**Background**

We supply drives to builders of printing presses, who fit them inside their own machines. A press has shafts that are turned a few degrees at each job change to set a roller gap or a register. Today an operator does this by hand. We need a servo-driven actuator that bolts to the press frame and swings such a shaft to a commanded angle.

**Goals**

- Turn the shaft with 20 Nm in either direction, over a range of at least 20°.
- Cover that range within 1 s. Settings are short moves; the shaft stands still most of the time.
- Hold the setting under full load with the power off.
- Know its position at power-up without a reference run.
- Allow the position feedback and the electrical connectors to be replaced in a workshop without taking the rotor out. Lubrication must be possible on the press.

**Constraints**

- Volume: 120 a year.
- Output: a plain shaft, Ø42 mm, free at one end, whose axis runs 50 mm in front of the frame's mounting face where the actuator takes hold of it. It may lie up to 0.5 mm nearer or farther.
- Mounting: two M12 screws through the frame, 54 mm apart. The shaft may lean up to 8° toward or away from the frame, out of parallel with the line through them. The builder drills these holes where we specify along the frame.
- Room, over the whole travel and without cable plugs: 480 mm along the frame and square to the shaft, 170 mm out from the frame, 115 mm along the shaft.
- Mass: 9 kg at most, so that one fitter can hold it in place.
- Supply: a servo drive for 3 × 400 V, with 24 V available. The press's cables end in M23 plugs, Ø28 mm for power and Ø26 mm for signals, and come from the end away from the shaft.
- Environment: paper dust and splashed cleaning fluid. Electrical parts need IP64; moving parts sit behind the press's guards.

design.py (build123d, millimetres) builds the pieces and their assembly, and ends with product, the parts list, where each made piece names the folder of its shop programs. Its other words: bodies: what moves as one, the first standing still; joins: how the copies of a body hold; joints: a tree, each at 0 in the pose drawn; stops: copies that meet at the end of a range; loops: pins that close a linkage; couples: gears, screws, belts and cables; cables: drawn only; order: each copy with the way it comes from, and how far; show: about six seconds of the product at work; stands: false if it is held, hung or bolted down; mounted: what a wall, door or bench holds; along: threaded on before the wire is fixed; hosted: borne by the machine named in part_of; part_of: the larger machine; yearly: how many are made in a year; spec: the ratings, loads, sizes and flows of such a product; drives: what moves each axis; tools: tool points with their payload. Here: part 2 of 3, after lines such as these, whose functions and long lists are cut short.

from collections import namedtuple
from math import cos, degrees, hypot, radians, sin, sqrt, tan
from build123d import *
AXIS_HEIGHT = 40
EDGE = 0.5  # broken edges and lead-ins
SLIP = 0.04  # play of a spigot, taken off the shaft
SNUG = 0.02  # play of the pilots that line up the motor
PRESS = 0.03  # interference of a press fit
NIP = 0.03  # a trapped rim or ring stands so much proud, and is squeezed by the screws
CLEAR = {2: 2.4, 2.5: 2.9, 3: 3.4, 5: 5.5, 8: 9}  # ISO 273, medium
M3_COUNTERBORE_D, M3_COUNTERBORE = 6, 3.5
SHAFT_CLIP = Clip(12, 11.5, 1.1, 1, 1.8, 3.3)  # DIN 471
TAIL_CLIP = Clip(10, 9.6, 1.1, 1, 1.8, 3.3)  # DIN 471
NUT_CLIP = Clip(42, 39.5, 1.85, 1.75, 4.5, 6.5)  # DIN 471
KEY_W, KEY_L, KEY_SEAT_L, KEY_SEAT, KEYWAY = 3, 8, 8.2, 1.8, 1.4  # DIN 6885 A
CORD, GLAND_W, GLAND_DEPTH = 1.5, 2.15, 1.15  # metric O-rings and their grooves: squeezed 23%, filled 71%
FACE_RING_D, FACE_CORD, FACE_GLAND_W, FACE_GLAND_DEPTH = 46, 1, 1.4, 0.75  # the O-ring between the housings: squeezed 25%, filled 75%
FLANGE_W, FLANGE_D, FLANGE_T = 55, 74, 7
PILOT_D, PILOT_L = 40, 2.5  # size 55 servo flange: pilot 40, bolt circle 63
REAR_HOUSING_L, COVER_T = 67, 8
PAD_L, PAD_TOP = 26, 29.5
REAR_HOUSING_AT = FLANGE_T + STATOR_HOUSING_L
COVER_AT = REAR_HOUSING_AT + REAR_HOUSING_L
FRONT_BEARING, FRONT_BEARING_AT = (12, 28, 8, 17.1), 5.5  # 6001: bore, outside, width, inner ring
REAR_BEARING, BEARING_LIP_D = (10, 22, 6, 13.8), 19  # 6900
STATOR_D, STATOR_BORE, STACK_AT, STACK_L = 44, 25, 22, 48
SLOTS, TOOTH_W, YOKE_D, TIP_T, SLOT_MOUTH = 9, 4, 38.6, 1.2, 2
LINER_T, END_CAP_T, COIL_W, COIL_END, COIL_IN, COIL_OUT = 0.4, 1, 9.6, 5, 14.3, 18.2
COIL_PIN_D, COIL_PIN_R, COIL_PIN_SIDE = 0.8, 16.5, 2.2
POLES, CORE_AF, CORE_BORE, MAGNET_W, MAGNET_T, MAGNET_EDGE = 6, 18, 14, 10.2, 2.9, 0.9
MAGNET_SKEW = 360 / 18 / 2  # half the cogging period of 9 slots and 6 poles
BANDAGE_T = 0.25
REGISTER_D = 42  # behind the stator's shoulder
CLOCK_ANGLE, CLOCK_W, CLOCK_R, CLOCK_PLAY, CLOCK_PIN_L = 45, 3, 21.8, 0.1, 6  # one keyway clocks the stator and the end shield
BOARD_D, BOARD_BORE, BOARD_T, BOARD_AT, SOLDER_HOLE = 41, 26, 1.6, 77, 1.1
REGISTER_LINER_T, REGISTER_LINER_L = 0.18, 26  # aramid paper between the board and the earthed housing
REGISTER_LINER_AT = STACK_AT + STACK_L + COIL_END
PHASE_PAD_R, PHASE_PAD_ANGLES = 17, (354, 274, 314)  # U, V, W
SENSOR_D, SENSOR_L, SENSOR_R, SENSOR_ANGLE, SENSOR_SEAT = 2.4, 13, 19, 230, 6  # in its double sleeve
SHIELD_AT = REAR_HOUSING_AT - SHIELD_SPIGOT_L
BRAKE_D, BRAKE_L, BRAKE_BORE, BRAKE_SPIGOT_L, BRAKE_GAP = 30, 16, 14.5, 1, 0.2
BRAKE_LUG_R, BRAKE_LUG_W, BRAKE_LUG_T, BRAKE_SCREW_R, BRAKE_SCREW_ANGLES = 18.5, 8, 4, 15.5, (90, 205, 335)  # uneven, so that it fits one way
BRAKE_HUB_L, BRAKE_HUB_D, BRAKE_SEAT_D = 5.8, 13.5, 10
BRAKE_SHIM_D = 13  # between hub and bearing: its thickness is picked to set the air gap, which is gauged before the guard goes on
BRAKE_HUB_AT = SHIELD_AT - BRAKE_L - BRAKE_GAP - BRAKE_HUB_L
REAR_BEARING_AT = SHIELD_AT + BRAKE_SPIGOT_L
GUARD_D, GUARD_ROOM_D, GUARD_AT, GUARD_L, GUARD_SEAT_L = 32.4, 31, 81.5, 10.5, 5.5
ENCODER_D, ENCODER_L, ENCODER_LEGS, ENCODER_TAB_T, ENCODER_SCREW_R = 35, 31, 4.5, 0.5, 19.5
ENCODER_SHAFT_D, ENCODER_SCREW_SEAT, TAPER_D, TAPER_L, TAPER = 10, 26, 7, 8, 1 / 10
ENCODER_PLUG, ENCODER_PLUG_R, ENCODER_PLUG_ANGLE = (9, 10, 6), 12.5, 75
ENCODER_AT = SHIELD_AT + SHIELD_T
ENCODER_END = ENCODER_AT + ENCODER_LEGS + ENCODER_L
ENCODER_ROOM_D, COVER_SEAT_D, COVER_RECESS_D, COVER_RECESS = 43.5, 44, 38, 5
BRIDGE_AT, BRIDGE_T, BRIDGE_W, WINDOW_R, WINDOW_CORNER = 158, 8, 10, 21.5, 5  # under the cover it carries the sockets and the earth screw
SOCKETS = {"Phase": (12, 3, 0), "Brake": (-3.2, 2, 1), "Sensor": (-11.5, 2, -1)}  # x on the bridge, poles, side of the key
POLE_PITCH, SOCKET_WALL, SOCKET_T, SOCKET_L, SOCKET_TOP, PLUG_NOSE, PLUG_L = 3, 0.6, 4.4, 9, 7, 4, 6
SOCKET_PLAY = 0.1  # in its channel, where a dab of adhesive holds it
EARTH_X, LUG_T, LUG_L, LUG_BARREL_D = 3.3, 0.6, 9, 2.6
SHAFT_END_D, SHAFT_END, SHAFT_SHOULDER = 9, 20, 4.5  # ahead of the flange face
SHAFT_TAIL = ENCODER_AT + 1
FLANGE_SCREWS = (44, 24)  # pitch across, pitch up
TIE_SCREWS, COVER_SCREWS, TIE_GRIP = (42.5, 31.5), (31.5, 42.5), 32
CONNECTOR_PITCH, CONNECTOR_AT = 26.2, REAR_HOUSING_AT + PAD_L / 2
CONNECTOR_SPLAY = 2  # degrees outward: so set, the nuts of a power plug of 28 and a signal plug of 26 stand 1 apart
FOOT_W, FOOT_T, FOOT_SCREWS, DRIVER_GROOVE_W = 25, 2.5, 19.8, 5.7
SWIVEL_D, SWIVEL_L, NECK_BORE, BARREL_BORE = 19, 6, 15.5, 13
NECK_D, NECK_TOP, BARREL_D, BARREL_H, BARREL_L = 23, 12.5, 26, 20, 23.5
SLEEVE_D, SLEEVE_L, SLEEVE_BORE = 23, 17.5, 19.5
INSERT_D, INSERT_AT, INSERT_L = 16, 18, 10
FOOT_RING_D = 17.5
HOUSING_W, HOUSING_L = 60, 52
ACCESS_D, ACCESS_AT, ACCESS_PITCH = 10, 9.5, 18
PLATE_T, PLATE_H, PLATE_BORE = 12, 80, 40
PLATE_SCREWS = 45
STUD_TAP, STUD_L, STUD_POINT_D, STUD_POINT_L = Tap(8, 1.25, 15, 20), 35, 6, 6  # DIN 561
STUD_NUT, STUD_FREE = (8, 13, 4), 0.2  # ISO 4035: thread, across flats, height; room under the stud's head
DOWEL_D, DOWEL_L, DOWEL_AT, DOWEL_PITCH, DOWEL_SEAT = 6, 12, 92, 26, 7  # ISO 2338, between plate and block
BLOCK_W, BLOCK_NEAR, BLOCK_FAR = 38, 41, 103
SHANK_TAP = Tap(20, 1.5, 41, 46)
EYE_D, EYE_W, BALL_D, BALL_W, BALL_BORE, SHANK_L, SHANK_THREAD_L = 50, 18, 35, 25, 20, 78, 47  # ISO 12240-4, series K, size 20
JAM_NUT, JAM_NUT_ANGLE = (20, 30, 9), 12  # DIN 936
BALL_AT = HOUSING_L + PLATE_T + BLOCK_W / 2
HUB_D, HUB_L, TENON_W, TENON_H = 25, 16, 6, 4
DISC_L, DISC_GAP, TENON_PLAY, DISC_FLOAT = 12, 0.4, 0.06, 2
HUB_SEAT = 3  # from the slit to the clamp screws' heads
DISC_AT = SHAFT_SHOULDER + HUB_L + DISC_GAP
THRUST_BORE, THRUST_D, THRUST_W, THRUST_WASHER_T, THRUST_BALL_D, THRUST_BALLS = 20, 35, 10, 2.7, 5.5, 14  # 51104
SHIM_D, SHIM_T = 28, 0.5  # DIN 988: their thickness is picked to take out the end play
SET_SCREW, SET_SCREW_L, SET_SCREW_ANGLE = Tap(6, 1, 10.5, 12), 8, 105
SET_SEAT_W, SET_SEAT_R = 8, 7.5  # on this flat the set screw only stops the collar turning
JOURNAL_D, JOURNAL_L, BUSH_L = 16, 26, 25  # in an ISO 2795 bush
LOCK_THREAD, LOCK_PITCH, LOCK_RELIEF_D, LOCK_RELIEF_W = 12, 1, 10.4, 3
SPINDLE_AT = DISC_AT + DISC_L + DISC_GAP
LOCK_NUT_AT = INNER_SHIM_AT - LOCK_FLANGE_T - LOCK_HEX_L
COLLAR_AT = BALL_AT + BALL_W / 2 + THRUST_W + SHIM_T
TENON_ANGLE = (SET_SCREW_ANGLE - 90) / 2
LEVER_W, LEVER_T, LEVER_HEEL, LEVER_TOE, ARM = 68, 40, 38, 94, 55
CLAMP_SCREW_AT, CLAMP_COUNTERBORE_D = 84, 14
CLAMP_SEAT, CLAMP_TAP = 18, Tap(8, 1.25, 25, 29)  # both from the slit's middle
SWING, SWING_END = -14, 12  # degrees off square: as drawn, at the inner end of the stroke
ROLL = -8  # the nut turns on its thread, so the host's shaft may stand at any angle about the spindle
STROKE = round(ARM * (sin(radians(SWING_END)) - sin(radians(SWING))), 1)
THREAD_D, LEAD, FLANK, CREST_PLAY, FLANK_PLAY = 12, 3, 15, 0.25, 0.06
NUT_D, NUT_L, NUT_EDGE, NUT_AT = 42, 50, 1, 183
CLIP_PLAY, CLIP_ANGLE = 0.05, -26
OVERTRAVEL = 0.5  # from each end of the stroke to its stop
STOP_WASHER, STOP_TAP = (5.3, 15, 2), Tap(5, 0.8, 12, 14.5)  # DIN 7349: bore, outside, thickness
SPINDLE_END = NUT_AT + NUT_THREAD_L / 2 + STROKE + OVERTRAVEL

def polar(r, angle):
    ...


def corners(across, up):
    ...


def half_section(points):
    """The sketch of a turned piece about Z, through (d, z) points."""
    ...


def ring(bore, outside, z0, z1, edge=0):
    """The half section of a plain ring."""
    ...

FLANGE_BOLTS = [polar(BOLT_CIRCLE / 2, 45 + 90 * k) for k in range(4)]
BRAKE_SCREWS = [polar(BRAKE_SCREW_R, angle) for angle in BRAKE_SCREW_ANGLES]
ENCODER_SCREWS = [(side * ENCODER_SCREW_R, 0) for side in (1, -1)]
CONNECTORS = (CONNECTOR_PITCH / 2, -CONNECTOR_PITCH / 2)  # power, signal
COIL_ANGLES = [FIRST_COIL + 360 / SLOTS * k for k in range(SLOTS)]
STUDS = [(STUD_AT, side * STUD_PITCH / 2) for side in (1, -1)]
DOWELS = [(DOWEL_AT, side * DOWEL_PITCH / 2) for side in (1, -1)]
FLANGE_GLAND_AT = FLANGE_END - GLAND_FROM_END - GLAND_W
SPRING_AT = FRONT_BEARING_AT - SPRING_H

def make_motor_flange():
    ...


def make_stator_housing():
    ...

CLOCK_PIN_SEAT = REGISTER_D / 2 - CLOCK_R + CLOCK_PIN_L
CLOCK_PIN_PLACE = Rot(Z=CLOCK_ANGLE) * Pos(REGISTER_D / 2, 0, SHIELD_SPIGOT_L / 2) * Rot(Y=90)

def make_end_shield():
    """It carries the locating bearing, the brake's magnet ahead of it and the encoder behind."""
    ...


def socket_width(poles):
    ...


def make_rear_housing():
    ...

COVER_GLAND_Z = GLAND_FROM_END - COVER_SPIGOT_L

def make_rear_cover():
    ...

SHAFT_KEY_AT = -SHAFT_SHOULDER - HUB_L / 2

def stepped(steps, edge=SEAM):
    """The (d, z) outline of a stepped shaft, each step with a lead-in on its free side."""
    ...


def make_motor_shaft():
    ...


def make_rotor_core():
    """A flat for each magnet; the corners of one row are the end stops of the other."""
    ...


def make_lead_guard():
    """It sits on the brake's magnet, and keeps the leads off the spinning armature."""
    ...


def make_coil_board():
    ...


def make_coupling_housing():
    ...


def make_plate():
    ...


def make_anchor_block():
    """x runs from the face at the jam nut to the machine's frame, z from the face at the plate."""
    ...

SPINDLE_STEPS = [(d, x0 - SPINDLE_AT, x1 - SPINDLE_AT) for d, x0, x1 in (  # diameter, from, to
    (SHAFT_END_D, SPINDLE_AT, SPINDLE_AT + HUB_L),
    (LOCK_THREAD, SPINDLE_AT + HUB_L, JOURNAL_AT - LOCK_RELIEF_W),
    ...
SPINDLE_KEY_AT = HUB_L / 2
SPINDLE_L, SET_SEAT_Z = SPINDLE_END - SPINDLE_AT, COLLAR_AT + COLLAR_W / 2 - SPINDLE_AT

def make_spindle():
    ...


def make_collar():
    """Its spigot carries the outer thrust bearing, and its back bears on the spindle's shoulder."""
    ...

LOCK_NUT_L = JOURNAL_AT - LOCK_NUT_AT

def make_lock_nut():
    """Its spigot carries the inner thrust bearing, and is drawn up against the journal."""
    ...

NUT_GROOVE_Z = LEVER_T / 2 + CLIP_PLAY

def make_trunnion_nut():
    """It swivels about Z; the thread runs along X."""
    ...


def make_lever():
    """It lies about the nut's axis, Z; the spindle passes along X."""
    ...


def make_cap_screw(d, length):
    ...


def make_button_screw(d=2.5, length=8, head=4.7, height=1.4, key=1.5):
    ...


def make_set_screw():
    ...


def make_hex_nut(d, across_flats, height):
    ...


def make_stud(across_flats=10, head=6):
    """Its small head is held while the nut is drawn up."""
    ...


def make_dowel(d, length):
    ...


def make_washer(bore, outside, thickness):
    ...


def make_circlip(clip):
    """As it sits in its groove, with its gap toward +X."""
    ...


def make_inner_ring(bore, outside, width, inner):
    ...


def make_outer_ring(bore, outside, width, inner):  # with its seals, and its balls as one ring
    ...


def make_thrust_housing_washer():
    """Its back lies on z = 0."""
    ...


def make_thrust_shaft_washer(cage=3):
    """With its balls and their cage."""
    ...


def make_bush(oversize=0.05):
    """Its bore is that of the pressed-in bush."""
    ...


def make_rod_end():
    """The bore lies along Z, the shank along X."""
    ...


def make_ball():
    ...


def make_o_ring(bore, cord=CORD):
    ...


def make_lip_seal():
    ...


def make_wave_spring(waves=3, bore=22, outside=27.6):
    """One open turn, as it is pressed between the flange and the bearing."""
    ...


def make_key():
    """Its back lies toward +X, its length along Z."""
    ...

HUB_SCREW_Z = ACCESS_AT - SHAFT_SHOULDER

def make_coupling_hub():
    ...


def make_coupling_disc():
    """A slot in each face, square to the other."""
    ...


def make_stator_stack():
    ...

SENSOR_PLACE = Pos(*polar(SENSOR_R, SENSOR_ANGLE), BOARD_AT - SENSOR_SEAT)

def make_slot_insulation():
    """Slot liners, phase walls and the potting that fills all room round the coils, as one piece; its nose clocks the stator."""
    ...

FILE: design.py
def make_coil():
    """Wound round the tooth on +X, with its two ends as pins for the board."""
    with BuildPart() as coil:
        with BuildSketch(Plane.YZ.offset(COIL_IN)):
            with Locations((0, STACK_L / 2)):
                RectangleRounded(COIL_W, STACK_L + 2 * COIL_END, 3)
                Rectangle(TOOTH_W + 2 * LINER_T, STACK_L + 2 * END_CAP_T, mode=Mode.SUBTRACT)
        extrude(amount=COIL_OUT - COIL_IN)
        with BuildSketch(Plane.XY.offset(STACK_L + 2)):
            with Locations([(COIL_PIN_R, side * COIL_PIN_SIDE) for side in (1, -1)]):
                Circle(COIL_PIN_D / 2)
        extrude(amount=BOARD_AT + BOARD_T + 1 - STACK_AT - STACK_L - 2)
    return coil.part


def make_register_liner():
    """A paper sleeve that lies on the register's wall and laps the potting; the stator's nose and the end shield shut it in."""
    with BuildPart() as liner:
        revolve(ring(REGISTER_D - 2 * REGISTER_LINER_T, REGISTER_D, 0, REGISTER_LINER_L), Axis.Z)
    return liner.part


def make_thermistor():
    with BuildPart() as bead:
        revolve(half_section(stepped([(SENSOR_D, 0, SENSOR_L)], EDGE)), Axis.Z)
    return bead.part


def make_magnet():
    """A loaf on a flat base; it thins toward its edges, which smooths the torque."""
    base, half = CORE_AF / 2, MAGNET_W / 2
    with BuildPart() as magnet:
        with BuildSketch():
            with BuildLine():
                Polyline((base + MAGNET_EDGE, -half), (base, -half), (base, half), (base + MAGNET_EDGE, half))
                ThreePointArc((base + MAGNET_EDGE, half), (base + MAGNET_T, 0), (base + MAGNET_EDGE, -half))
            make_face()
        extrude(amount=STACK_L / 2)
    return magnet.part


def make_bandage():
    bore = CORE_AF + 2 * MAGNET_T + 0.02
    with BuildPart() as bandage:
        revolve(ring(bore, bore + 2 * BANDAGE_T, 0, STACK_L), Axis.Z)
    return bandage.part


def plug_nose(poles, key, grow=0):
    """The sketch of a plug's nose, with the notch that keys it to one socket."""
    width, height = socket_width(poles) - 2 * SOCKET_WALL + grow, SOCKET_T - 2 * SOCKET_WALL + grow
    with BuildSketch() as nose:
        Rectangle(width, height)
        with Locations((key * POLE_PITCH / 2, height / 2)):
            Rectangle(1, 1, mode=Mode.SUBTRACT)
    return nose.sketch


def make_socket(poles, key):
    """z runs from its mouth to its leads."""
    with BuildPart() as socket:
        Box(socket_width(poles) - SOCKET_PLAY, SOCKET_T, SOCKET_L, align=(Align.CENTER, Align.CENTER, Align.MIN))
        extrude(plug_nose(poles, key), PLUG_NOSE, mode=Mode.SUBTRACT)
    return socket.part


def make_plug(poles, key):
    with BuildPart() as plug:
        Box(socket_width(poles) - SOCKET_WALL, SOCKET_T - SOCKET_WALL, PLUG_L, align=(Align.CENTER, Align.CENTER, Align.MAX))
        extrude(plug_nose(poles, key, PRESS), PLUG_NOSE)
    return plug.part


def make_brake_magnet():
    """z runs from the friction face to the spigot, which centres it in the bearing's seat and nips the outer ring."""
    with BuildPart() as magnet:
        with BuildSketch(Plane.XY.offset(BRAKE_L - BRAKE_LUG_T)):
            with Locations([Rot(Z=angle) for angle in BRAKE_SCREW_ANGLES]):
                Rectangle(BRAKE_D, BRAKE_LUG_W, align=(Align.MIN, Align.CENTER))
            Circle(BRAKE_LUG_R, mode=Mode.INTERSECT)
        extrude(amount=BRAKE_LUG_T)
        Cylinder(BRAKE_D / 2, BRAKE_L, align=(Align.CENTER, Align.CENTER, Align.MIN))
        Hole(BRAKE_BORE / 2)
        revolve(ring(BRAKE_D - 10, BRAKE_D - 4, 0, 0.5), Axis.Z, mode=Mode.SUBTRACT)  # between the poles
        revolve(ring(BEARING_LIP_D, REAR_BEARING[1] - SNUG, BRAKE_L, BRAKE_L + BRAKE_SPIGOT_L + NIP), Axis.Z)
        with Locations([(x, y, BRAKE_L) for x, y in BRAKE_SCREWS]):
            Hole(1.5, depth=7)
    return magnet.part


def make_brake_armature():
    """Its hub runs through the magnet, from the shaft's shoulder to the shim at the rear bearing."""
    with BuildPart() as armature:
        revolve(ring(BRAKE_SEAT_D, BRAKE_HUB_D, 0, REAR_BEARING_AT - SHIM_T - BRAKE_HUB_AT), Axis.Z)
        revolve(ring(BRAKE_SEAT_D, BRAKE_D - 10, 0, BRAKE_HUB_L), Axis.Z)
        revolve(ring(BRAKE_SEAT_D, BRAKE_D, BRAKE_HUB_L - 2.5, BRAKE_HUB_L), Axis.Z)
    return armature.part


ENCODER_PLUG_PLACE = Rot(Z=ENCODER_PLUG_ANGLE) * Pos(ENCODER_PLUG_R, 0, ENCODER_LEGS + ENCODER_L)


def make_encoder_body():
    """Two spring legs stop it turning, and let it follow the shaft."""
    with BuildPart() as encoder:
        revolve(half_section([(ENCODER_SHAFT_D + 0.1, ENCODER_LEGS), (ENCODER_D, ENCODER_LEGS), (ENCODER_D, ENCODER_LEGS + ENCODER_L, 1), (ENCODER_SHAFT_D + 0.1, ENCODER_LEGS + ENCODER_L, 2)]), Axis.Z)
        with PolarLocations(ENCODER_D / 2 - 1, 2):
            Box(ENCODER_TAB_T, 5, ENCODER_LEGS + 0.5, align=(Align.MIN, Align.CENTER, Align.MIN))
            Box(4.8, 5, ENCODER_TAB_T, align=(Align.MIN, Align.CENTER, Align.MIN))
        with Locations([(x, y, ENCODER_TAB_T) for x, y in ENCODER_SCREWS]):
            Hole(CLEAR[2] / 2, depth=1)
        with Locations(ENCODER_PLUG_PLACE * Pos(-ENCODER_PLUG[0] / 2, 0)):  # socket
            Box(ENCODER_D, *ENCODER_PLUG[1:], align=(Align.MIN, Align.CENTER, Align.MAX), mode=Mode.SUBTRACT)
    return encoder.part


def make_encoder_shaft():
    mouth, tip = SHAFT_TAIL - ENCODER_AT, SHAFT_TAIL - ENCODER_AT - TAPER_L + 1
    with BuildPart() as shaft:
        revolve(half_section([(3.2, tip), (TAPER_D - TAPER * (TAPER_L - 1), tip), (TAPER_D, mouth), (TAPER_D, 2), (ENCODER_SHAFT_D, 2), (ENCODER_SHAFT_D, ENCODER_SCREW_SEAT + 5),
                              (M3_COUNTERBORE_D, ENCODER_SCREW_SEAT + 5), (M3_COUNTERBORE_D, ENCODER_SCREW_SEAT), (3.2, ENCODER_SCREW_SEAT)]), Axis.Z)
    return shaft.part


def make_encoder_plug():
    length, width, height = ENCODER_PLUG
    with BuildPart() as plug:
        Box(length, width + PRESS, height, align=(Align.CENTER, Align.CENTER, Align.MAX))
        chamfer(plug.edges().filter_by(Axis.Z).group_by(Axis.X)[-1], 0.5)
    return plug.part


def make_earth_lug():
    """Its barrel points along +Y."""
    with BuildPart() as lug:
        with BuildSketch():
            Circle(2.8)
            Rectangle(2, LUG_L - 1, align=(Align.CENTER, Align.MIN))
            Circle(1.6, mode=Mode.SUBTRACT)
        extrude(amount=LUG_T)
        with BuildSketch(Plane.XZ.offset(-LUG_L)):
            with Locations((0, LUG_BARREL_D / 2)):
                Circle(LUG_BARREL_D / 2)
        extrude(amount=LUG_L / 2)
    return lug.part


# ---------------------------------------------------------------- bought pieces: connectors (z up, the mouth toward -x)

BARREL_AXIS = Plane((0, 0, BARREL_H), x_dir=(0, -1, 0), z_dir=(-1, 0, 0))
POWER_PINS = [(*polar(5, angle), 2) for angle in (0, 60, 120, 180)] + [(*polar(5, angle), 1) for angle in (225, 255, 285, 315)]  # x, y, d
SIGNAL_PINS = [(*polar(5.6, 360 / 11 * k), 1) for k in range(11)] + [(*polar(2.8, 72 * k + 18), 1) for k in range(5)] + [(0, 0, 1)]


def make_connector_foot():
    with BuildPart() as foot:
        with BuildSketch():
            RectangleRounded(FOOT_W, FOOT_W, 2.4)
            with Locations(corners(FOOT_SCREWS, FOOT_SCREWS)):
                Circle(CLEAR[2.5] / 2, mode=Mode.SUBTRACT)
        extrude(amount=FOOT_T)
        Cylinder(SWIVEL_D / 2, FOOT_T + SWIVEL_L, align=(Align.CENTER, Align.CENTER, Align.MIN))
        Hole(NECK_BORE / 2)
        revolve(ring(FOOT_RING_D - 0.3, FOOT_RING_D - 0.3 + 2 * GLAND_W, 0, GLAND_DEPTH), Axis.Z, mode=Mode.SUBTRACT)
    return foot.part


def make_connector_body():
    r, upright = BARREL_D / 2, [(NECK_D, FOOT_T), (NECK_D, NECK_TOP - 1), (BARREL_D - 0.1, NECK_TOP)]
    with BuildPart() as body:
        with BuildSketch(BARREL_AXIS.offset(-r)):
            Circle(r)
            with Locations([Rot(Z=90 + side * angle) * Pos(r + 1.6, 0) for side in (1, -1) for angle in (34, 48, 62)]):  # flutes
                Circle(2, mode=Mode.SUBTRACT)
        extrude(amount=r + BARREL_L)
        # its front follows the upright
        outside = half_section([*upright, (BARREL_D - 0.1, 2 * BARREL_H), (2 * BARREL_D, 2 * BARREL_H), (2 * BARREL_D, FOOT_T)])
        revolve(outside.rotate(Axis.Z, -90), Axis.Z, 180, mode=Mode.SUBTRACT)
        revolve(half_section([(0, FOOT_T), *upright, (BARREL_D - 0.1, BARREL_H), (0, BARREL_H)]), Axis.Z)
        with BuildSketch(Plane.XY.offset(FOOT_T)):  # a driver reaches the rear screws past the barrel
            with Locations([(-FOOT_SCREWS / 2, side * FOOT_SCREWS) for side in (1, -1)]):
                SlotCenterToCenter(FOOT_SCREWS, DRIVER_GROOVE_W, rotation=90)
        extrude(amount=2 * BARREL_H, mode=Mode.SUBTRACT)
        with BuildSketch(Plane.XY.offset(BARREL_H + r - 0.6)):  # the notch that shows where the key is
            with Locations((3 - BARREL_L, 0)):
                RegularPolygon(2, 3, rotation=180)
        extrude(amount=1, mode=Mode.SUBTRACT)
        revolve(ring(0, NECK_BORE, 0, BARREL_H + 6), Axis.Z, mode=Mode.SUBTRACT)
        revolve(ring(0, SWIVEL_D, 0, FOOT_T + SWIVEL_L), Axis.Z, mode=Mode.SUBTRACT)
        for d, start in ((BARREL_BORE, 0), (SLEEVE_BORE, INSERT_AT)):
            with BuildSketch(BARREL_AXIS.offset(start)):
                Circle(d / 2)
            extrude(amount=BARREL_L, mode=Mode.SUBTRACT)
    return body.part


def make_connector_sleeve():
    """z runs from the barrel's end to the mouth."""
    back, d = INSERT_AT - BARREL_L, SLEEVE_D
    crests = [point for z in range(7, 16) for point in ((d - 0.24, z), (d, z + 0.5))]  # the thread for the cable plug's nut
    with BuildPart() as sleeve:
        revolve(half_section([(INSERT_D, back), (SLEEVE_BORE, back), (SLEEVE_BORE, 0), (d + 1, 0), (d + 1, 2), (d - 2, 2), (d - 2, 2 + CORD + 0.3), (d, 2 + CORD + 0.3), (d, 6.5), *crests,
                              (d, SLEEVE_L, 0.7), (SLEEVE_BORE, SLEEVE_L), (SLEEVE_BORE, back + INSERT_L), (INSERT_D, back + INSERT_L)]), Axis.Z)
        with Locations((0, SLEEVE_BORE / 2, back + INSERT_L)):  # key
            Box(2, 2, SLEEVE_L - back - INSERT_L - 2, align=(Align.CENTER, Align.CENTER, Align.MIN))
    return sleeve.part


def make_insert(pins):
    with BuildPart() as insert:
        Cylinder((INSERT_D + PRESS) / 2, INSERT_L, align=(Align.CENTER, Align.CENTER, Align.MIN))
        for x, y, d in pins:
            with Locations((x, y, INSERT_L)):
                Cylinder(d / 2, 8, align=(Align.CENTER, Align.CENTER, Align.MIN))
    return insert.part


# ---------------------------------------------------------------- places

def ahead(station, x=0, y=0, spin=0):
    """On the spindle's axis, with z forward and y up."""
    return Plane((station, 0, AXIS_HEIGHT), x_dir=(0, 1, 0), z_dir=(1, 0, 0)).location * Pos(x, y) * Rot(Z=spin)


def behind(depth, x=0, y=0, spin=0):
    """On the motor's axis, with z backward and y up."""
    return Plane((-depth, 0, AXIS_HEIGHT), x_dir=(0, -1, 0), z_dir=(-1, 0, 0)).location * Pos(x, y) * Rot(Z=spin)


def xyz(place):
    return [round(v, 3) for v in place.position]


FLIP = Rot(Y=180)
NUT_PLACE = Pos(NUT_AT, 0, AXIS_HEIGHT) * Rot(X=ROLL)
LEVER_PLACE = NUT_PLACE * Rot(Z=SWING)
SPINDLE_PLACE = ahead(SPINDLE_AT, spin=SET_SCREW_ANGLE)
SHAFT_PLACE = behind(0, spin=180)
HUB_PLACES = [ahead(SHAFT_SHOULDER), behind(-SPINDLE_AT - HUB_L, spin=180 - SET_SCREW_ANGLE)]
THRUST_PLACES = [behind(BALL_W / 2 - BALL_AT), ahead(BALL_AT + BALL_W / 2)]
CONNECTOR_PLACES = [Pos(-CONNECTOR_AT, -u, AXIS_HEIGHT + PAD_TOP) for u in CONNECTORS]
ELBOW_PLACES = [place * Rot(Z=side * CONNECTOR_SPLAY) for place, side in zip(CONNECTOR_PLACES, (1, -1))]
MOUTH_PLACES = [place * BARREL_AXIS.location for place in ELBOW_PLACES]
SOCKET_AT = BRIDGE_AT + BRIDGE_T - SOCKET_T / 2
SOCKET_PLACES = {kind: behind(SOCKET_AT, x, SOCKET_TOP - SOCKET_L) * Rot(X=-90) for kind, (x, *_) in SOCKETS.items()}
KEY_FLOOR = SHAFT_END_D / 2 - KEY_SEAT

if __name__ == "__main__":
    m3x10, m3x12, m5x16, m8x25, button_screw = make_cap_screw(3, 10), make_cap_screw(3, 12), make_cap_screw(5, 16), make_cap_screw(8, 25), make_button_screw()
    m3x40, m2x4, stud, stud_nut, dowel = make_cap_screw(3, 40), make_cap_screw(2, 4), make_stud(), make_hex_nut(*STUD_NUT), make_dowel(DOWEL_D, DOWEL_L)
    housing_washer, shaft_washer, shim = make_thrust_housing_washer(), make_thrust_shaft_washer(), make_washer(THRUST_BORE + SLIP, SHIM_D, SHIM_T)
    hub, key, nut_clip, coil, magnet = make_coupling_hub(), make_key(), make_circlip(NUT_CLIP), make_coil(), make_magnet()
    foot, connector, sleeve, foot_ring, mouth_ring = make_connector_foot(), make_connector_body(), make_connector_sleeve(), make_o_ring(FOOT_RING_D), make_o_ring(SLEEVE_D - 2)
    assembly = Compound(children=[
        ahead(BALL_AT - BLOCK_W / 2, BLOCK_NEAR) * make_anchor_block(),  # Anchor block-1
        ahead(BALL_AT) * make_rod_end(),  # Rod end-1
        ahead(BALL_AT, BLOCK_NEAR) * Rot(Y=-90) * Rot(Z=JAM_NUT_ANGLE + 30) * make_hex_nut(*JAM_NUT),  # Jam nut-1
        ahead(BALL_AT) * make_ball(),  # Rod end ball-1
        ahead(BALL_AT - BUSH_L / 2) * make_bush(),  # Bush-1
        *[place * housing_washer for place in THRUST_PLACES],  # Thrust housing washer
        *[place * shaft_washer for place in THRUST_PLACES],  # Thrust shaft washer
        *[place * Pos(Z=THRUST_W) * shim for place in THRUST_PLACES],  # Shim
        SPINDLE_PLACE * make_spindle(),  # Spindle-1
        ahead(COLLAR_AT, spin=SET_SCREW_ANGLE) * make_collar(),  # Collar-1
        SPINDLE_PLACE * Pos(SET_SEAT_R + SET_SCREW_L, 0, SET_SEAT_Z) * Rot(Y=90) * make_set_screw(),  # Set screw-1
        ahead(LOCK_NUT_AT) * make_lock_nut(),  # Lock nut-1
        ahead(SPINDLE_END) * make_washer(*STOP_WASHER),  # Stop washer-1
        ahead(SPINDLE_END + STOP_WASHER[2]) * make_cap_screw(5, 12),  # Stop screw-1
        ahead(HOUSING_L) * make_plate(),  # Plate-1
        *[ahead(HOUSING_L + PLATE_T, x, y) * m8x25 for x, y in corners(PLATE_SCREWS, PLATE_SCREWS)],  # Plate screw
        *[ahead(HOUSING_L - STUD_NUT[2] - STUD_FREE, x, y) * FLIP * Rot(Z=10) * stud for x, y in STUDS],  # Plate stud
        *[ahead(HOUSING_L, x, y) * FLIP * Rot(Z=15) * stud_nut for x, y in STUDS],  # Stud nut
        *[ahead(HOUSING_L + PLATE_T - DOWEL_L / 2, x, y) * dowel for x, y in DOWELS],  # Plate dowel
        ahead(-FRONT_BEARING_AT) * make_circlip(SHAFT_CLIP),  # Shaft circlip-1
        ahead(0) * make_coupling_housing(),  # Coupling housing-1
        *[place * hub for place in HUB_PLACES],  # Coupling hub
        ahead(DISC_AT) * make_coupling_disc(),  # Coupling disc-1
        *[place * Pos(-HUB_SEAT, side * ACCESS_PITCH / 2, HUB_SCREW_Z) * Rot(Y=-90) * m3x10 for place in HUB_PLACES for side in (1, -1)],  # Hub screw
        *[place * key for place in (SHAFT_PLACE * Pos(KEY_FLOOR, 0, SHAFT_KEY_AT), SPINDLE_PLACE * Pos(KEY_FLOOR, 0, SPINDLE_KEY_AT))],  # Key
        NUT_PLACE * make_trunnion_nut(),  # Trunnion nut-1
        *[NUT_PLACE * Rot(X=over) * Pos(Z=NUT_GROOVE_Z) * Rot(Z=SWING + CLIP_ANGLE) * nut_clip for over in (0, 180)],  # Nut circlip
        LEVER_PLACE * make_lever(),  # Lever-1
        LEVER_PLACE * Pos(-CLAMP_SEAT, CLAMP_SCREW_AT) * Rot(Y=-90) * make_cap_screw(8, 40),  # Clamp screw-1
        behind(0) * make_motor_flange(),  # Motor flange-1
        *[behind(FLANGE_T, x, y) * m5x16 for x, y in FLANGE_BOLTS],  # Motor screw
        *[behind(M3_COUNTERBORE, x, y) * FLIP * m3x12 for x, y in corners(*FLANGE_SCREWS)],  # Flange screw
        behind(-PILOT_L) * make_lip_seal(),  # Lip seal-1
        behind(FRONT_BEARING_AT) * make_outer_ring(*FRONT_BEARING),  # Front outer ring-1
        behind(FRONT_BEARING_AT) * make_inner_ring(*FRONT_BEARING),  # Front inner ring-1
        behind(SPRING_AT) * make_wave_spring(),  # Wave spring-1
        behind(FLANGE_GLAND_AT + GLAND_W / 2) * make_o_ring(STATOR_D - 2 * CORD + 0.5),  # Flange O-ring-1
        SHAFT_PLACE * make_motor_shaft(),  # Motor shaft-1
        behind(STACK_AT) * make_rotor_core(),  # Rotor core-1
        *[behind(STACK_AT + row * STACK_L / 2, spin=360 / POLES * k + row * MAGNET_SKEW) * magnet for row in (0, 1) for k in range(POLES)],  # Rotor magnet

        behind(STACK_AT) * make_bandage(),  # Bandage-1
        behind(FLANGE_T) * make_stator_housing(),  # Stator housing-1
        behind(STACK_AT) * make_stator_stack(),  # Stator stack-1
        behind(STACK_AT) * make_slot_insulation(),  # Slot insulation-1
        *[behind(STACK_AT, spin=angle) * coil for angle in COIL_ANGLES],  # Coil
        behind(0) * SENSOR_PLACE * make_thermistor(),  # Thermistor-1
        behind(REGISTER_LINER_AT) * make_register_liner(),  # Register liner-1
        behind(BOARD_AT) * make_coil_board(),  # Coil board-1
        behind(BRAKE_HUB_AT) * make_brake_armature(),  # Brake armature-1
        behind(REAR_BEARING_AT - SHIM_T) * make_washer(BRAKE_SEAT_D + SLIP, BRAKE_SHIM_D, SHIM_T),  # Brake shim-1
        behind(SHIELD_AT - BRAKE_L) * make_brake_magnet(),  # Brake magnet-1
        behind(GUARD_AT) * make_lead_guard(),  # Lead guard-1
        behind(SHIELD_AT) * make_end_shield(),  # End shield-1
        behind(SHIELD_AT) * CLOCK_PIN_PLACE * Pos(Z=-CLOCK_PIN_SEAT) * make_dowel(CLOCK_W, CLOCK_PIN_L),  # Shield dowel-1
        *[behind(ENCODER_AT - M3_COUNTERBORE, x, y) * m3x12 for x, y in BRAKE_SCREWS],  # Brake screw
        behind(REAR_BEARING_AT) * make_outer_ring(*REAR_BEARING),  # Rear outer ring-1
        behind(REAR_BEARING_AT) * make_inner_ring(*REAR_BEARING),  # Rear inner ring-1
        behind(REAR_BEARING_AT + REAR_BEARING[2]) * make_circlip(TAIL_CLIP),  # Tail circlip-1
        behind(ENCODER_AT) * make_encoder_body(),  # Encoder body-1
        behind(ENCODER_AT) * make_encoder_shaft(),  # Encoder shaft-1
        behind(ENCODER_AT + ENCODER_SCREW_SEAT) * m3x40,  # Encoder centre screw-1
        *[behind(ENCODER_AT + ENCODER_TAB_T, x, y) * m2x4 for x, y in ENCODER_SCREWS],  # Encoder leg screw
        behind(ENCODER_AT) * ENCODER_PLUG_PLACE * make_encoder_plug(),  # Encoder plug-1
        behind(REAR_HOUSING_AT) * make_rear_housing(),  # Rear housing-1
        behind(REAR_HOUSING_AT - FACE_GLAND_DEPTH / 2) * make_o_ring(FACE_RING_D, FACE_CORD),  # Housing O-ring-1
        *[behind(REAR_HOUSING_AT + TIE_GRIP, x, y) * m3x40 for x, y in corners(*TIE_SCREWS)],  # Tie screw
        SOCKET_PLACES["Phase"] * make_socket(*SOCKETS["Phase"][1:]),  # Phase socket-1
        SOCKET_PLACES["Phase"] * make_plug(*SOCKETS["Phase"][1:]),  # Phase plug-1
        SOCKET_PLACES["Brake"] * make_socket(*SOCKETS["Brake"][1:]),  # Brake socket-1
        SOCKET_PLACES["Brake"] * make_plug(*SOCKETS["Brake"][1:]),  # Brake plug-1
        SOCKET_PLACES["Sensor"] * make_socket(*SOCKETS["Sensor"][1:]),  # Sensor socket-1
        SOCKET_PLACES["Sensor"] * make_plug(*SOCKETS["Sensor"][1:]),  # Sensor plug-1
        behind(BRIDGE_AT + BRIDGE_T, EARTH_X) * make_earth_lug(),  # Earth lug-1
        behind(BRIDGE_AT + BRIDGE_T + LUG_T, EARTH_X) * make_cap_screw(3, 6),  # Earth screw-1
        behind(COVER_AT) * make_rear_cover(),  # Rear cover-1
        behind(COVER_AT + COVER_GLAND_Z + GLAND_W / 2) * make_o_ring(COVER_SEAT_D - 2 * CORD + 0.5),  # Cover O-ring-1
        *[behind(COVER_AT + COVER_T - M3_COUNTERBORE, x, y) * m3x10 for x, y in corners(*COVER_SCREWS)],  # Cover screw
        *[place * foot for place in CONNECTOR_PLACES],  # Connector foot
        *[place * connector for place in ELBOW_PLACES],  # Connector body
        *[place * Pos(Z=BARREL_L) * sleeve for place in MOUTH_PLACES],  # Connector sleeve
        *[place * Pos(Z=BARREL_L + 2.15 + CORD / 2) * mouth_ring for place in MOUTH_PLACES],  # Mouth O-ring
        *[place * Pos(Z=GLAND_DEPTH / 2) * foot_ring for place in CONNECTOR_PLACES],  # Foot O-ring
        MOUTH_PLACES[0] * Pos(Z=INSERT_AT) * make_insert(POWER_PINS),  # Power insert-1
        MOUTH_PLACES[1] * Pos(Z=INSERT_AT) * make_insert(SIGNAL_PINS),  # Signal insert-1
        *[place * Pos(x, y, FOOT_T) * button_screw for place in CONNECTOR_PLACES for x, y in corners(FOOT_SCREWS, FOOT_SCREWS)],  # Connector screw
    ])


# ---------------------------------------------------------------- product

def copies(name, count, first=1):
    return [f"{name}-{k}" for k in range(first, first + count)]


def one(*names):
    return [f"{name}-1" for name in names]


def made(folder, material, finish, **more):
    return {"folder": folder, "material": material, "finish": finish, **more}


def unit(name, material, finish, grams, **more):
    return {"bought": name, "material": material, "finish": finish, "grams": grams, **more}


def thread(male, d, pitch, start, end):
    return {"male": male, "d": d, "pitch": pitch, "from": list(start), "to": list(end)}


def put(names, way=None, travel=None, **more):
    """One step of the assembly: what goes in, where it comes from and how far."""
    return {"put": one(names) if isinstance(names, str) and not names.startswith("@") else [names] if isinstance(names, str) else names, **({"from": list(way), "travel": travel} if way else {}), **more}


def direction(place, local):
    return [round(v, 5) for v in (place * Pos(local)).position - place.position]


FRONT, BACK, UP, NEAR = (1, 0, 0), (-1, 0, 0), (0, 0, 1), (0, -1, 0)
LEVER_AXIS = direction(NUT_PLACE, (0, 0, 1))
SPINDLE_TURN, OVERTURN = round(360 * STROKE / LEAD), round(360 * OVERTRAVEL / LEAD)
OVERSWING = round(degrees(OVERTRAVEL / ARM / cos(radians(SWING))), 1) + 0.1
TENON_WAYS = [direction(ahead(0, spin=TENON_ANGLE + turn), (1, 0, 0)) for turn in (0, 90)]


def lead(d, colour, *stations):
    """A wire inside the motor, through stations of (x, y, depth) and the way it runs there."""
    return {"d": d, "finish": f"{colour} plastic", "through": [["frame", xyz(behind(depth, x, y)), direction(behind(0), way)] for (x, y, depth), way in stations]}


AFT, FORE, RISE, SINK = (0, 0, 1), (0, 0, -1), (0, 1, 0), (0, -1, 0)
LEAD_R, BEND, CABLE_BEND = 19.6, 5, 9  # the leads run between the encoder and the wall
POWER_LEAD_D, THIN_LEAD_D, CABLE_D = 1.5, 1.1, 3
PLUG_END = SOCKET_TOP - SOCKET_L - PLUG_L


def poles_of(kind):
    x, poles, _ = SOCKETS[kind]
    return [x + POLE_PITCH * ((poles - 1) / 2 - k) for k in range(poles)]


def to_plug(angle, x):
    """Under the end shield's flat, along the bottom of the encoder, and up into a plug."""
    y = -sqrt(LEAD_R**2 - x**2)
    return [*(((*polar(LEAD_R, angle), depth), AFT) for depth in (SHIELD_AT - 1, ENCODER_AT + 1)), ((x, y, SOCKET_AT + y - PLUG_END), AFT), ((x, PLUG_END, SOCKET_AT), RISE)]


def to_pin(angle, depth, connector, pin, bend=BEND):
    """Along the top of the encoder, up a connector's neck at that depth, and round its elbow to a contact."""
    (x, y), contact = polar(LEAD_R, angle), behind(0).inverse() * MOUTH_PLACES[connector] * Pos(*pin[:2], INSERT_AT)
    end = tuple(contact.position)
    level = PAD_TOP + BARREL_H + 0.9 * pin[1]
    return [((x, y, depth + bend), FORE), ((x, y + bend, depth), RISE), ((x, level - bend, depth), RISE), ((x, level, depth + bend), AFT), (end, AFT)]


def off_bridge(x, y=SOCKET_TOP, depth=SOCKET_AT):
    """Up from a socket, and forward through the upper window."""
    top = sqrt(LEAD_R**2 - x**2)
    return [((x, y, depth), RISE), ((x, top, depth + y - top), FORE)]


def round_guard(start, end):
    """From a pad of the board, half way round to the lead's place under the end shield."""
    middle = (start + end) / 2
    return [((*polar(PHASE_PAD_R, start), BOARD_AT + BOARD_T), AFT), ((*polar(LEAD_R - 1, middle), GUARD_AT + 7), (*polar((end - start) / 45, middle + 90), 1))]


PHASES = list(zip(poles_of("Phase"), ("brown", "grey", "black")))
PHASE_LEADS = [lead(POWER_LEAD_D, colour, *round_guard(pad, angle), *to_plug(angle, x)) for (x, colour), pad, angle in zip(PHASES, sorted(PHASE_PAD_ANGLES, reverse=True), (309, 303, 297))]
BRAKE_LEADS = [lead(THIN_LEAD_D, colour, ((x, -sqrt((BRAKE_D / 2) ** 2 - x**2), SHIELD_AT - 1 - BEND), SINK), *to_plug(270 + degrees(x / LEAD_R), x))
               for x, colour in zip(poles_of("Brake"), ("red", "blue"))]
SENSOR_LEADS = [lead(THIN_LEAD_D, "white", ((*polar(SENSOR_R, SENSOR_ANGLE + 1.8 * side), BOARD_AT - SENSOR_SEAT + SENSOR_L), AFT), *to_plug(SENSOR_ANGLE + 8 + 2 * side, x))
                for x, side in zip(poles_of("Sensor"), (1, -1))]
PHASE_TAILS = [lead(POWER_LEAD_D, colour, *off_bridge(x), *to_pin(angle, depth, 0, pin)) for (x, colour), angle, depth, pin in zip(PHASES, (33, 41, 48), (119, 116, 116), POWER_PINS)]
EARTH_TAIL = lead(POWER_LEAD_D, "green", *off_bridge(EARTH_X, LUG_L, BRIDGE_AT + BRIDGE_T + LUG_BARREL_D / 2), *to_pin(54, 119, 0, POWER_PINS[3]))
BRAKE_TAILS = [lead(THIN_LEAD_D, colour, *off_bridge(x), *to_pin(angle, 122, 0, POWER_PINS[pin])) for x, colour, angle, pin in zip(poles_of("Brake"), ("red", "blue"), (59, 63), (5, 4))]
SENSOR_TAILS = [lead(THIN_LEAD_D, "white", *off_bridge(x), *to_pin(angle, CONNECTOR_AT - 2, 1, SIGNAL_PINS[pin])) for x, angle, pin in zip(poles_of("Sensor"), (121, 126), (2, 3))]
CABLE_START, CABLE_WAY = Vector(polar(ENCODER_PLUG_R, ENCODER_PLUG_ANGLE)), Vector(polar(LEAD_R, 140))
ENCODER_CABLE = lead(CABLE_D, "grey", ((CABLE_START.X, CABLE_START.Y, ENCODER_END), AFT),  # a loop, which lets the plug be drawn
                     (((CABLE_START.X + CABLE_WAY.X) / 2, (CABLE_START.Y + CABLE_WAY.Y) / 2, ENCODER_END + CABLE_BEND), tuple((CABLE_WAY - CABLE_START).normalized())),
                     ((CABLE_WAY.X, CABLE_WAY.Y, ENCODER_END), FORE), *to_pin(140, CONNECTOR_AT, 1, SIGNAL_PINS[-1], CABLE_BEND))

BLACKENED, PAINT, ZINC, ALUMINIUM = "blackened steel", "#1f2023 paint", "zinc steel", "aluminium 6061-T6"
ROD_END = "rod end SA20 T/K, ISO 12240-4, M20x1.5"
THRUST = "thrust ball bearing 51104"
COUPLING = "Oldham coupling 25 x 45, 3 Nm, 6 Nm peak, for 2 mm and 3 degrees, clamp hubs 9 with keyway"
STATOR = "frameless servo motor stator 44 x 48, 9 slots, 400 V, 0.6 Nm, 1 A, 4.2 A peak, class 155, slots lined and potted"
BRAKE = "permanent magnet holding brake 24 V 6 W, 0.9 Nm"
ENCODER = "optical multiturn absolute encoder 35 mm, EnDat, 512 periods, 4096 turns, 5 V, taper shaft"
RECEPTACLE = "rotatable angled flange receptacle M23 x 1, IP67"
CIRCLIP = {"material": "spring steel", "finish": BLACKENED, "flexible": True}
RUBBER = {"material": "rubber FKM", "finish": "black rubber"}

product = {
    "name": "Pivoting servo screw actuator",
    "yearly": 120,
    "part_of": "printing press",
    "stands": False,
    "mounted": one("Anchor block"),
    "pieces": {
        "Anchor block": made("anchor_block", "steel C45", BLACKENED),
        "Plate": made("plate", "steel C45", BLACKENED),
        "Coupling housing": made("coupling_housing", "steel C45", BLACKENED),
        "Spindle": made("spindle", "alloy steel 42CrMo4", "steel", threads=[thread(True, LOCK_THREAD, LOCK_PITCH, (0, 0, SPINDLE_STEPS[1][1]), (0, 0, SPINDLE_STEPS[1][2])),
                                                                         thread(False, STOP_TAP.d, STOP_TAP.pitch, (0, 0, SPINDLE_L), (0, 0, SPINDLE_L - STOP_TAP.depth))]),
        "Collar": made("collar", "steel C45", BLACKENED),
        "Lock nut": made("lock_nut", "steel C45", BLACKENED, threads=[thread(False, LOCK_THREAD, LOCK_PITCH, (0, 0, 0), (0, 0, LOCK_NUT_L))]),
        "Trunnion nut": made("trunnion_nut", "phosphor bronze", "bronze"),
        "Lever": made("lever", "steel C45", BLACKENED),
        "Motor flange": made("motor_flange", ALUMINIUM, PAINT),
        "Stator housing": made("stator_housing", ALUMINIUM, PAINT),
        "End shield": made("end_shield", ALUMINIUM, "aluminium"),
        "Rear housing": made("rear_housing", ALUMINIUM, PAINT),
        "Rear cover": made("rear_cover", ALUMINIUM, PAINT),
        "Motor shaft": made("motor_shaft", "alloy steel 42CrMo4", "steel"),
        "Rotor core": made("rotor_core", "alloy steel 42CrMo4", "steel"),
        "Lead guard": made("lead_guard", "phenolic laminate", "brown plastic"),
        "Coil board": made("coil_board", "FR4", "green plastic"),
        "Rod end": unit(ROD_END, "steel", ZINC, 290, threads=[thread(True, SHANK_TAP.d, SHANK_TAP.pitch, (SHANK_L - SHANK_THREAD_L, 0, 0), (SHANK_L, 0, 0))]),
        "Rod end ball": unit(ROD_END, "bearing steel 100Cr6", "steel", 62),
        "Bush": unit("oil-filled sintered bush ISO 2795 16x20x25", "sintered bronze", "bronze", 19),
        "Thrust housing washer": unit(THRUST, "bearing steel 100Cr6", "steel", 12),
        "Thrust shaft washer": unit(THRUST, "bearing steel 100Cr6", "steel", 26),
        "Shim": unit("shim ring DIN 988 20x28x0.5", "spring steel", BLACKENED, 1.2),
        "Brake shim": unit("precision shim ring 10x13x0.5", "spring steel", BLACKENED, 0.2),
        "Stop washer": unit("heavy washer DIN 7349 5.3x15x2", "steel", ZINC, 2.4),
        "Coupling hub": unit(COUPLING, ALUMINIUM, "aluminium", 18, threads=[thread(False, 3, 0.5, (0.5, side * ACCESS_PITCH / 2, HUB_SCREW_Z), (8.5, side * ACCESS_PITCH / 2, HUB_SCREW_Z)) for side in (1, -1)]),
        "Coupling disc": unit(COUPLING, "acetal (POM)", "black plastic", 7),
        "Key": unit("parallel key DIN 6885 A 3x3x8", "steel C45", "steel", 0.5),
        "Stator stack": unit(STATOR, "electrical steel M270-35A", "steel", 250),
        "Slot insulation": unit(STATOR, "PPS-GF40", "white plastic", 31),  # PPS stands for aramid paper and filled epoxy
        "Coil": unit(STATOR, "copper", "copper", 8),
        "Thermistor": unit("PTC thermistor 140 C in a double glass-fibre sleeve, reinforced insulation tested at 4 kV, two double-insulated leads", "glass", "white plastic", 0.13),
        "Register liner": unit("spiral-wound aramid paper insulating tube 42 x 0.18, 26 long, Nomex 410, 220 C", "PPS-GF40", "#d9c98a plastic", 0.6),  # PPS stands for aramid paper
        "Rotor magnet": unit("sintered NdFeB loaf magnet N38UH, 24 long", "steel", "nickel", 4.1),
        "Bandage": unit("glass fibre banding tape with resin", "PA6-GF30", "#d9c98a plastic", 1.7),  # PA6-GF30 stands for glass and epoxy
        **{f"{kind} {half}": unit(f"keyed cable {half}, {poles} poles at 3 mm, coding {'ABC'[key]}, 800 V 10 A, 175 C", "PPS-GF40", "black plastic", round(0.2 * poles, 1))
           for kind, (_, poles, key) in SOCKETS.items() for half in ("socket", "plug")},
        "Brake magnet": unit(BRAKE, "steel", ZINC, 64, threads=[thread(False, 3, 0.5, (x, y, BRAKE_L), (x, y, BRAKE_L - 7)) for x, y in BRAKE_SCREWS]),
        "Brake armature": unit(BRAKE, "steel", "steel", 26),
        "Encoder body": unit(ENCODER, ALUMINIUM, "aluminium", 80),
        "Encoder shaft": unit(ENCODER, "stainless steel 303", "steel", 14),
        "Encoder plug": unit("keyed encoder plug, 15 poles", "PBT-GF30 V0", "white plastic", 0.8),
        "Earth lug": unit("toothed crimp ring terminal M3", "copper", "tin", 0.4),
        "Connector foot": unit(RECEPTACLE, "zinc", PAINT, 10),
        "Connector body": unit(RECEPTACLE, "zinc", PAINT, 52),
        "Connector sleeve": unit(RECEPTACLE, "brass C360", "nickel", 20),
        "Power insert": unit("M23 power insert, 8 pins, 630 V 30 A, with its leads crimped in", "PA6-GF30 V0", "black plastic", 7),
        "Signal insert": unit("M23 signal insert, 17 pins, 125 V, with its leads crimped in", "PA6-GF30 V0", "black plastic", 5),
        "Front outer ring": {"bought": "BEARING 6001"},
        "Front inner ring": {"bought": "BEARING 6001"},
        "Rear outer ring": {"bought": "BEARING 6900"},
        "Rear inner ring": {"bought": "BEARING 6900"},
        "Wave spring": {"bought": "wave spring washer 22 x 27.6 x 0.3, 2.7 high when free, 40 N at 1.5", **CIRCLIP},
        "Shaft circlip": {"bought": "circlip DIN 471 12x1", **CIRCLIP},
        "Nut circlip": {"bought": "circlip DIN 471 42x1.75", **CIRCLIP},
        "Tail circlip": {"bought": "circlip DIN 471 10x1", **CIRCLIP},
        "Lip seal": {"bought": "radial shaft seal 12x22x4", **RUBBER},
        "Flange O-ring": {"bought": "ORING 41.5x1.5", **RUBBER},
        "Housing O-ring": {"bought": "ORING 46x1", **RUBBER},
        "Cover O-ring": {"bought": "ORING 41.5x1.5", **RUBBER},
        "Foot O-ring": {"bought": "ORING 17.5x1.5", **RUBBER},
        "Mouth O-ring": {"bought": "ORING 21x1.5", **RUBBER},
        "Jam nut": unit("thin hexagon nut DIN 936 M20x1.5", "steel", ZINC, 35, threads=[thread(False, SHANK_TAP.d, SHANK_TAP.pitch, (0, 0, 0), (0, 0, JAM_NUT[2]))]),
        "Plate stud": unit("hexagon set screw with dog point DIN 561 M8x35", "steel", ZINC, 16, threads=[thread(True, STUD_TAP.d, STUD_TAP.pitch, (0, 0, 0), (0, 0, STUD_POINT_L - STUD_L))]),
        "Stud nut": {"bought": "ISO4035 M8", "finish": ZINC},
        "Plate dowel": {"bought": "ISO2338 6x12"},
        "Shield dowel": {"bought": "ISO2338 3x6"},
        "Stop screw": {"bought": "ISO4762 M5x12", "finish": ZINC},
        "Set screw": {"bought": "ISO4026 M6x8", "finish": BLACKENED},
        "Plate screw": {"bought": "ISO4762 M8x25", "finish": ZINC},
        "Clamp screw": {"bought": "ISO4762 M8x40", "finish": BLACKENED},
        "Motor screw": {"bought": "ISO4762 M5x16", "finish": ZINC},
        "Hub screw": {"bought": "ISO4762 M3x10"},
        "Flange screw": {"bought": "ISO4762 M3x12"},
        "Brake screw": {"bought": "ISO4762 M3x12"},
        "Tie screw": {"bought": "ISO4762 M3x40"},
        "Earth screw": {"bought": "ISO4762 M3x6"},
        "Encoder centre screw": {"bought": "ISO4762 M3x40"},
        "Encoder leg screw": {"bought": "ISO4762 M2x4"},
        "Cover screw": {"bought": "ISO4762 M3x10", "finish": BLACKENED},
        "Connector screw": {"bought": "ISO7380 M2.5x8", "finish": BLACKENED},
    },
    "bodies": {
        "frame": one("Anchor block", "Rod end", "Jam nut", "Plate", "Coupling housing", "Motor flange", "Stator housing", "End shield", "Rear housing"),
        "ball": [*one("Rod end ball", "Bush"), *copies("Thrust housing washer", 2)],
        "rotor": [*one("Motor shaft", "Rotor core", "Bandage", "Front inner ring", "Rear inner ring", "Shaft circlip", "Tail circlip", "Brake shim", "Brake armature", "Encoder shaft",
                       "Encoder centre screw", "Coupling hub", "Key"), *copies("Hub screw", 2), *copies("Rotor magnet", 2 * POLES)],
        "disc": one("Coupling disc"),
        "screw": [*one("Spindle", "Collar", "Set screw", "Lock nut", "Stop washer", "Stop screw"), *copies("Thrust shaft washer", 2), *copies("Shim", 2),
                  "Coupling hub-2", "Key-2", *copies("Hub screw", 2, 3)],
        "nut": ["Trunnion nut-1", *copies("Nut circlip", 2)],
        "lever": one("Lever", "Clamp screw"),
    },
    # The lock nut, the set screw, the stop screw and the screws of the coupling, brake and encoder go in with thread-locking compound
    "joins": [
        *([*one(a, b), how] for a, b, how in (
            ("Bush", "Rod end ball", "press"), ("Front inner ring", "Motor shaft", "press"), ("Rear inner ring", "Motor shaft", "press"),
            ("Lip seal", "Motor flange", "press"), ("Rotor core", "Motor shaft", "press"), ("Brake armature", "Motor shaft", "press"), ("Thrust shaft washer", "Lock nut", "press"),
            ("Stator stack", "Stator housing", "press"),  # shrunk into the housing at 200 C
            *((f"{kind} plug", f"{kind} socket", "press") for kind in SOCKETS), ("Encoder plug", "Encoder body", "press"), ("Power insert", "Connector sleeve", "press"),  # each latches
            *((f"{kind} socket", "Rear housing", "glue") for kind in SOCKETS), ("Shield dowel", "End shield", "press"),
            ("Thermistor", "Slot insulation", "glue"), ("Bandage", "Rotor magnet", "glue"), ("Lead guard", "Brake magnet", "glue"), ("Coupling hub", "Motor shaft", "clamp"))),
        ["Signal insert-1", "Connector sleeve-2", "press"],  # it latches
        ["Thrust shaft washer-2", "Collar-1", "press"], ["Coupling hub-2", "Spindle-1", "clamp"],
        *([dowel, "Anchor block-1", "press"] for dowel in copies("Plate dowel", 2)),
        *([magnet, "Rotor core-1", "glue"] for magnet in copies("Rotor magnet", 2 * POLES)),
        *([coil, "Coil board-1", "solder"] for coil in copies("Coil", SLOTS)),
    ],
    "joints": [
        {"name": "motor", "type": "hinge", "on": "frame", "moves": "rotor", "at": xyz(ahead(0)), "axis": list(FRONT), "range": [-SPINDLE_TURN - OVERTURN, OVERTURN]},
        {"name": "float", "type": "slide", "on": "rotor", "moves": "disc", "at": xyz(ahead(DISC_AT)), "axis": TENON_WAYS[0], "range": [-DISC_FLOAT, DISC_FLOAT]},
        # A ball joint, which the nut leaves one way to swing, as far as the lever's arc takes it
        {"name": "tilt", "type": "hinge", "on": "frame", "moves": "ball", "at": xyz(ahead(BALL_AT)), "axis": LEVER_AXIS, "range": [-0.85, 0.1]},
        {"name": "spindle", "type": "hinge", "on": "ball", "moves": "screw", "at": xyz(ahead(BALL_AT)), "axis": list(FRONT), "range": [-SPINDLE_TURN - OVERTURN, OVERTURN]},
        # The nut runs on the thread, and the lever stops it turning
        {"name": "travel", "type": "slide", "on": "ball", "moves": "nut", "at": xyz(NUT_PLACE), "axis": list(FRONT), "range": [-OVERTRAVEL, STROKE + OVERTRAVEL]},
        {"name": "output", "type": "hinge", "on": "frame", "moves": "lever", "at": xyz(LEVER_PLACE * Pos(0, ARM)), "axis": LEVER_AXIS,
         "range": [-OVERSWING, SWING_END - SWING + OVERSWING], "hosted": True},
    ],
    "stops": [{"joint": "travel", "at": -OVERTRAVEL, "between": one("Trunnion nut", "Spindle")},
              {"joint": "travel", "at": STROKE + OVERTRAVEL, "between": one("Trunnion nut", "Stop washer")}],
    "loops": [{"between": ["nut", "lever"], "at": xyz(NUT_PLACE), "axis": LEVER_AXIS},
              {"between": ["disc", "screw"], "type": "slot", "at": xyz(ahead(SPINDLE_AT - TENON_H / 2)), "axis": list(FRONT), "along": TENON_WAYS[1]}],
    "couples": [{"follows": "spindle", "drive": "motor", "ratio": 1, "between": ["Coupling hub-2", "Coupling disc-1"]},
                {"follows": "travel", "drive": "spindle", "ratio": -LEAD / 360, "between": one("Trunnion nut", "Spindle")}],
    "drives": [{"joint": "motor", "by": one("Stator stack", "Rotor magnet"), "rated": 0.6, "peak": 2.4, "speed": 4500, "brake": True}],
    # Supply, all from the servo drive in the machine's cabinet, which also holds the fuses and the stop circuit:
    #   3 x 400 V, 1 A, 4.2 A peak: power connector, three tails of 0.5 mm2, phase socket and plug, three leads soldered to the coil board, nine coils in star
    #   24 V, 0.25 A: the drive's brake output, power connector, red and blue tails, brake socket and plug, brake (it holds without current)
    #   5 V, 0.2 A: the drive's encoder input, signal connector, encoder cable, keyed plug, encoder
    #   thermistor: the drive's temperature input, signal connector, two white tails, sensor socket and plug, two double-insulated leads
    #   earth: a 2 mm pin of the power connector, green tail, toothed ring terminal under a screw of its own
    # All leads have PTFE insulation. The connectors come with their tails, and everything is plugged last, under the cover.
    # An emergency stop slows the motor, cuts its torque at the drive's safety input and drops the brake.
    "cables": [*PHASE_TAILS, *PHASE_LEADS, *BRAKE_TAILS, *BRAKE_LEADS, *SENSOR_TAILS, *SENSOR_LEADS, EARTH_TAIL, ENCODER_CABLE],
    "order": [
        {"group": "end shield", "steps": [
            put("End shield"), put("Shield dowel", direction(behind(0) * CLOCK_PIN_PLACE, (0, 0, 1)), 10), put(one("Rear outer ring", "Rear inner ring"), FRONT, 15),
            put("Brake magnet", FRONT, 10), put(copies("Brake screw", 3), BACK, 20)]},
